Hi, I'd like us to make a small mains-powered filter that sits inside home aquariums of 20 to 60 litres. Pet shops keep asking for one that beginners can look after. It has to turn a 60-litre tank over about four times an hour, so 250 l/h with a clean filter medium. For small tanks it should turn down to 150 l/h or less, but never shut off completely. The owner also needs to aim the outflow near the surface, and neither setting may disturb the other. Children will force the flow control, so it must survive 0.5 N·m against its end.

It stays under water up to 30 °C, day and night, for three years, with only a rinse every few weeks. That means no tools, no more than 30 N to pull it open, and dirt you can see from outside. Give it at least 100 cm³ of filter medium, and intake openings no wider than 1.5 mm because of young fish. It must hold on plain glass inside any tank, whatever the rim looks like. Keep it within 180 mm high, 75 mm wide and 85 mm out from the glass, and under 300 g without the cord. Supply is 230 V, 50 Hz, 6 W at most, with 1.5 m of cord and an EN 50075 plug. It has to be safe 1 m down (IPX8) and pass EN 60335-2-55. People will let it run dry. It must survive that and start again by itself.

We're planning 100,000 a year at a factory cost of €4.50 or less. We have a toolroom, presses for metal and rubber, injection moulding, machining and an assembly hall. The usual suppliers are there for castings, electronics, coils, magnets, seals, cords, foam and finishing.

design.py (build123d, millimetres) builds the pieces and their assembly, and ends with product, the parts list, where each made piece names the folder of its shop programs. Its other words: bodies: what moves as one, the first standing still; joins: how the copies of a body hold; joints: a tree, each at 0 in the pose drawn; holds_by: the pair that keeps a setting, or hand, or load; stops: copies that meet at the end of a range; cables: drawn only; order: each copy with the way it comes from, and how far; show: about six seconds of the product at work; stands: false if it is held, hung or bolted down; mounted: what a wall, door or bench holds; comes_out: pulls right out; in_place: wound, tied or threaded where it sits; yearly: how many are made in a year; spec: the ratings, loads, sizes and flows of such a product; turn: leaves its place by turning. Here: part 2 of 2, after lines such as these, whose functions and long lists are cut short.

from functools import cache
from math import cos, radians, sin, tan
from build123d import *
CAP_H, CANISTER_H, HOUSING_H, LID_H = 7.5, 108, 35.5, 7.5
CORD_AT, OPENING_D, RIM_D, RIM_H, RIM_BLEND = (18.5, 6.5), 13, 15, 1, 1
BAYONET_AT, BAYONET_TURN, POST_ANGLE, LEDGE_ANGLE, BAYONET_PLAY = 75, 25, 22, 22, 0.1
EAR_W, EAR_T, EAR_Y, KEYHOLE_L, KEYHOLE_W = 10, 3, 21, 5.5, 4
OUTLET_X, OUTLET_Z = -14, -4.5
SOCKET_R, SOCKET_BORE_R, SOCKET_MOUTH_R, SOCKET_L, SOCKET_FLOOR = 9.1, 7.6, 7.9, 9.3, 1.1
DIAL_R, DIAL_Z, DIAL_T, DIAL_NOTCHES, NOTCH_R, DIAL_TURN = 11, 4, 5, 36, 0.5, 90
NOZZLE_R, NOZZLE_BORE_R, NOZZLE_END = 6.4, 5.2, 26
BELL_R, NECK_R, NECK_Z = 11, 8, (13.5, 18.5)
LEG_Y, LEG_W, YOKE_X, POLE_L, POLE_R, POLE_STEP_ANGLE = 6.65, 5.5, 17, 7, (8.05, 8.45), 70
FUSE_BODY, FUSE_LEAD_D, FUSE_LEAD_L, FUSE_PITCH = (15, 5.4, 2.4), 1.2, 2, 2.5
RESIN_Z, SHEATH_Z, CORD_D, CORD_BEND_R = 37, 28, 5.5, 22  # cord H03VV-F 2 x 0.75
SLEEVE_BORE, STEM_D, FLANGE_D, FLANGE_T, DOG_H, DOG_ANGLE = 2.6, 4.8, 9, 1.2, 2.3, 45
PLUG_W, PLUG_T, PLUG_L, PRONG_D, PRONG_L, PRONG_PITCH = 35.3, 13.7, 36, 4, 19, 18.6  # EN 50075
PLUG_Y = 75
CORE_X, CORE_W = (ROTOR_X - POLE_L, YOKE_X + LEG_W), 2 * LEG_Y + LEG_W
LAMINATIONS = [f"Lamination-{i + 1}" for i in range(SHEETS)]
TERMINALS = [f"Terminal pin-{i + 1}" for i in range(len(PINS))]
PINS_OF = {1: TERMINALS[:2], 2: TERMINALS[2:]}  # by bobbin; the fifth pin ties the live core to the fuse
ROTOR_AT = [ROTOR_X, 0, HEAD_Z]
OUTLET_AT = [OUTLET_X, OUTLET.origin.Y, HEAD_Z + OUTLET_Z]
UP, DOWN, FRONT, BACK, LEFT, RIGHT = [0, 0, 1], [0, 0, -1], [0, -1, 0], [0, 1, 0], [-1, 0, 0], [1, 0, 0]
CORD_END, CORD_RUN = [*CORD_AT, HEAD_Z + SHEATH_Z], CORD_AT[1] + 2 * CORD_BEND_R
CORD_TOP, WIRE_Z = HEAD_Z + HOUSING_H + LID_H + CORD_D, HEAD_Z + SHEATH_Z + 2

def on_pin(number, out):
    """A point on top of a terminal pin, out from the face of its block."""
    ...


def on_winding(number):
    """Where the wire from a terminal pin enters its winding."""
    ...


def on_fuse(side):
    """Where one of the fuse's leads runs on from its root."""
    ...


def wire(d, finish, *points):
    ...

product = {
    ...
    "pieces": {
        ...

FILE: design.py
        "Diffuser": {"folder": "diffuser", "material": "PC", "finish": "clear"},
        "Canister": {"folder": "canister", "material": "SAN", "finish": "#6b7684 clear"},
        "Bottom cap": {"folder": "bottom_cap", "material": "ABS", "finish": "#46505e plastic"},
        "Sponge": {"folder": "sponge", "material": "foam", "finish": "#1e8fe0 foam"},
        "Suction cup": {"folder": "suction_cup", "material": "rubber EPDM", "finish": "#55657a rubber"},

        "Winding": {"bought": "enamelled copper wire 0.063, 5000 turns, taped, coil 115 V 2.5 W", "material": "copper",
                    "finish": "copper", "grams": 8},
        "Terminal pin": {"bought": "knurled, tinned solder pin 1.2 x 6.5", "material": "brass C260", "finish": "tin"},
        "Thermal fuse": {"bought": "self-resetting thermal fuse (bimetal cut-out) 70 C 250 V 2 A, insulated leads 40 long",
                         "material": "PBT-GF30 V0", "finish": "black plastic", "grams": 0.6},
        "Grommet": {"bought": "straight strain relief grommet, cord 5.5, hole 13", "material": "rubber EPDM", "finish": "black rubber"},
        "Potting": {"bought": "epoxy potting resin", "material": "epoxy resin", "finish": "black plastic", "grams": 40},
        "Shaft": {"bought": "ground alumina rod 2.5 x 45, chamfered", "material": "ceramic", "finish": "white plastic", "grams": 0.8},
        "Thrust washer": {"bought": "push-on nylon thrust washer for shaft 2.5, 6 x 0.5", "material": "PA6", "finish": "white plastic"},
        "Magnet": {"bought": "ferrite ring magnet 12 x 5.6 x 16, D bore, two poles across", "material": "ferrite", "finish": "dark grey", "grams": 7},
        "O-ring": {"bought": "ORING 12.5x1.5 50 Shore A", "material": "rubber EPDM"},
        "Cover O-ring": {"bought": "ORING 19.5x1.5 50 Shore A", "material": "rubber EPDM"},
        "Diffuser O-ring": {"bought": "ORING 16x1.5 50 Shore A", "material": "rubber EPDM"},
        "Plug": {"bought": "mains plug EN 50075 250 V 2.5 A, moulded on its cord", "material": "PVC", "finish": "black plastic", "grams": 18},
    },
    "bodies": {
        "frame": ["Motor housing-1"],
        "rotor": ["Rotor sleeve-1", "Magnet-1"],
        "impeller": ["Impeller-1"],
        "regulator": ["Regulator-1", "O-ring-1"],
        "diffuser": ["Diffuser-1"],
    },
    "joins": [
        ["Lid-1", "Motor housing-1", "glue"],
        ["Potting-1", "Motor housing-1", "glue"],
        *[[copy, "Potting-1", "glue"] for copy in (*LAMINATIONS, "Bobbin-1", "Bobbin-2", *TERMINALS, "Thermal fuse-1")],
        *[[*pair, "press"] for pair in zip(LAMINATIONS, LAMINATIONS[1:])],
        ["Thermal fuse-1", "Winding-1", "glue"],
        *[[f"Winding-{i}", f"Bobbin-{i}", "linked"] for i in (1, 2)],
        *[[pin, f"Bobbin-{i}", "press"] for i, pins in PINS_OF.items() for pin in pins],
        ["Grommet-1", "Lid-1", "press"],
        ["Grommet-1", "Potting-1", "glue"],
        ["Bush-1", "Impeller cover-1", "press"],
        ["Bush-2", "Motor housing-1", "press"],
        ["Shaft-1", "Bush-1", "press"],
        ["Shaft-1", "Bush-2", "press"],
        *[[f"Thrust washer-{i}", "Shaft-1", "press"] for i in (1, 2)],
        ["Rotor sleeve-1", "Magnet-1", "overmould"],
        ["Impeller-1", "Rotor sleeve-1", "snap"],
        ["Nozzle-1", "Motor housing-1", "glue"],
        # cover, canister, cap and cups also come off by hand, for cleaning
        ["Cover O-ring-1", "Impeller cover-1", "press"],
        ["Cover O-ring-1", "Motor housing-1", "press"],
        ["Canister-1", "Motor housing-1", "snap"],
        ["Bottom cap-1", "Canister-1", "snap"],
        *[[f"Suction cup-{i}", "Motor housing-1", "press"] for i in (1, 2)],
    ],
    "joints": [
        {"name": "spin", "type": "hinge", "on": "frame", "moves": "rotor", "at": ROTOR_AT, "axis": UP},  # the stator's field drives it, either way
        {"name": "free travel", "type": "hinge", "on": "rotor", "moves": "impeller", "at": ROTOR_AT, "axis": UP,
         "range": [0, 360 - 2 * DOG_ANGLE], "holds_by": "load"},
        {"name": "throttle", "type": "hinge", "on": "frame", "moves": "regulator", "at": OUTLET_AT, "axis": FRONT,
         "range": [0, DIAL_TURN], "holds_by": ["O-ring-1", "Motor housing-1"]},
        {"name": "aim", "type": "turn-slide", "on": "frame", "moves": "diffuser", "at": OUTLET_AT, "axis": FRONT,
         "range": [0, NOZZLE_END - SOCKET_L], "comes_out": True, "holds_by": ["Diffuser O-ring-1", "Diffuser-1"]},
    ],
    "stops": [
        *[{"joint": "throttle", "at": at, "between": ["Regulator-1", "Motor housing-1"]} for at in (0, DIAL_TURN)],
        *[{"joint": "free travel", "at": at, "between": ["Impeller-1", "Rotor sleeve-1"]} for at in (0, 360 - 2 * DOG_ANGLE)],
    ],

    "cables": [  # the cord is 1.5 m long
        # it rises straight out of the resin and the lid's opening, and loops over the tank's rim
        wire(CORD_D, "black plastic", ([0, PLUG_Y, PLUG_T / 2], FRONT), ([0, CORD_RUN, PLUG_T / 2 + PLUG_Y - CORD_RUN], UP),
             ([CORD_AT[0], CORD_RUN, CORD_TOP], UP), ([CORD_AT[0], CORD_RUN - CORD_BEND_R, CORD_TOP + CORD_BEND_R], FRONT),
             ([*CORD_AT, CORD_TOP], DOWN), (CORD_END, DOWN)),
        wire(2, "brown plastic", (CORD_END, DOWN), (on_pin(5, 2.6), DOWN)),
        wire(FUSE_LEAD_D, "white plastic", (on_fuse(1), LEFT), ([0, 0, WIRE_Z], RIGHT), ([YOKE_X - 3, 2, WIRE_Z - 3], RIGHT), (on_pin(5, 0.7), DOWN)),
        wire(FUSE_LEAD_D, "white plastic", (on_fuse(-1), LEFT), ([0, -CORE_W / 2, WIRE_Z], RIGHT), (on_pin(1, 2), DOWN)),
        # the coils are wound alike, so the link joins finish to finish and their fluxes add round the core
        wire(0.6, "white plastic", (on_pin(2, 3.1), UP), (on_pin(4, 3.1), DOWN)),
        wire(2, "blue plastic", (CORD_END, DOWN), (on_pin(3, 2.2), DOWN)),
        # the ends of the windings are drawn thicker than their wire
        *[wire(0.3, "copper", (on_winding(i), UP), (on_pin(i, 0.6), DOWN)) for i in (1, 2, 3, 4)],
    ],
    "order": [
        {"put": ["Motor housing-1"]},
        *[{"group": f"coil {i}", "steps": [
            {"put": [f"Bobbin-{i}"]},
            {"put": PINS_OF[i], "from": RIGHT, "travel": 10},
            {"put": [f"Winding-{i}"], "in_place": "wound"}]} for i in (1, 2)],
        {"group": "stator", "steps": [
            {"put": LAMINATIONS[:1]},
            *[{"put": [copy], "from": UP, "travel": 5} for copy in LAMINATIONS[1:]],  # the die stacks them
            *[{"put": [f"@coil {i}"], "from": LEFT, "travel": 50} for i in (1, 2)],
            {"put": ["Thermal fuse-1"], "from": UP, "travel": 10}]},
        {"put": ["Plug-1"], "from": BACK, "travel": 20},  # its cord, threaded through lid and grommet, is soldered to the pins on the bench
        {"put": ["@stator"], "from": UP, "travel": 45},
        {"put": ["Potting-1"], "in_place": "poured"},
        {"group": "lid", "steps": [
            {"put": ["Lid-1"]},
            {"put": ["Grommet-1"], "from": DOWN, "travel": 10}]},
        {"put": ["@lid"], "from": UP, "travel": 10},  # it holds the cord upright while the resin sets
        {"group": "rotor", "steps": [
            {"put": ["Magnet-1"]},
            {"put": ["Rotor sleeve-1"], "from": UP, "travel": 35},  # it is moulded through the magnet
            {"put": ["Impeller-1"], "from": DOWN, "travel": 20},
            {"put": ["Shaft-1"], "from": UP, "travel": 45},
            {"put": ["Thrust washer-2"], "from": UP, "travel": 10},
            {"put": ["Bush-2"], "from": UP, "travel": 10},
            {"put": ["Thrust washer-1"], "from": DOWN, "travel": 10}]},
        {"put": ["@rotor"], "from": DOWN, "travel": 50},
        {"group": "cover", "steps": [
            {"put": ["Impeller cover-1"]},
            {"put": ["Bush-1"], "from": UP, "travel": 12},
            {"put": ["Cover O-ring-1"], "from": UP, "travel": 8}]},
        {"put": ["@cover"], "turn": {"at": ROTOR_AT, "axis": UP, "angle": BAYONET_TURN}, "from": DOWN, "travel": 15},  # bayonet
        {"group": "regulator", "steps": [
            {"put": ["Regulator-1"]},
            {"put": ["O-ring-1"], "from": BACK, "travel": 8}]},
        {"put": ["@regulator"], "from": FRONT, "travel": 15},
        {"put": ["Nozzle-1"], "from": FRONT, "travel": 10},
        {"put": ["Diffuser O-ring-1"], "from": FRONT, "travel": 20},
        {"put": ["Diffuser-1"], "from": FRONT, "travel": 30},
        {"put": ["Suction cup-1", "Suction cup-2"], "path": [[0, 0, -KEYHOLE_L], [0, 12, 0]]},
        {"group": "canister", "steps": [
            {"put": ["Canister-1"]},
            {"put": ["Bottom cap-1"], "from": DOWN, "travel": 15},
            {"put": ["Sponge-1"], "from": UP, "travel": CANISTER_H}]},
        {"put": ["@canister"], "from": DOWN, "travel": 25},
    ],
    "show": [
        {"move": {"spin": 1440, "throttle": DIAL_TURN}, "seconds": 2, "steady": True},
        {"move": {"spin": 2520, "throttle": 0}, "seconds": 1.5, "steady": True},
        {"move": {"spin": 3420, "aim.turn": -30}, "seconds": 1.25, "steady": True},
        {"move": {"spin": 4320, "aim.turn": 0}, "seconds": 1.25, "steady": True},
    ],
    "stands": False,
    "mounted": ["Suction cup-1", "Suction cup-2"],  # on the tank's glass
    "spec": {
        "volts": 230, "watts": 5, "ip": 68,  # IPX8, with no rating for dust
        "loads": [{"joint": "throttle", "newton_metres": 0.5}],  # fingers that force the dial against a stop
        # the water comes in by the slots, just before this point; the valve throttles it and never shuts
        "flows": [{"of": "water", "bar": 0.06, "in": [0, 0, CAP_H], "out": [OUTLET_X, OUTLET_AT[1] - NECK_Z[1], OUTLET_AT[2]],
                   "open": {"throttle": 0}}],
    },
}
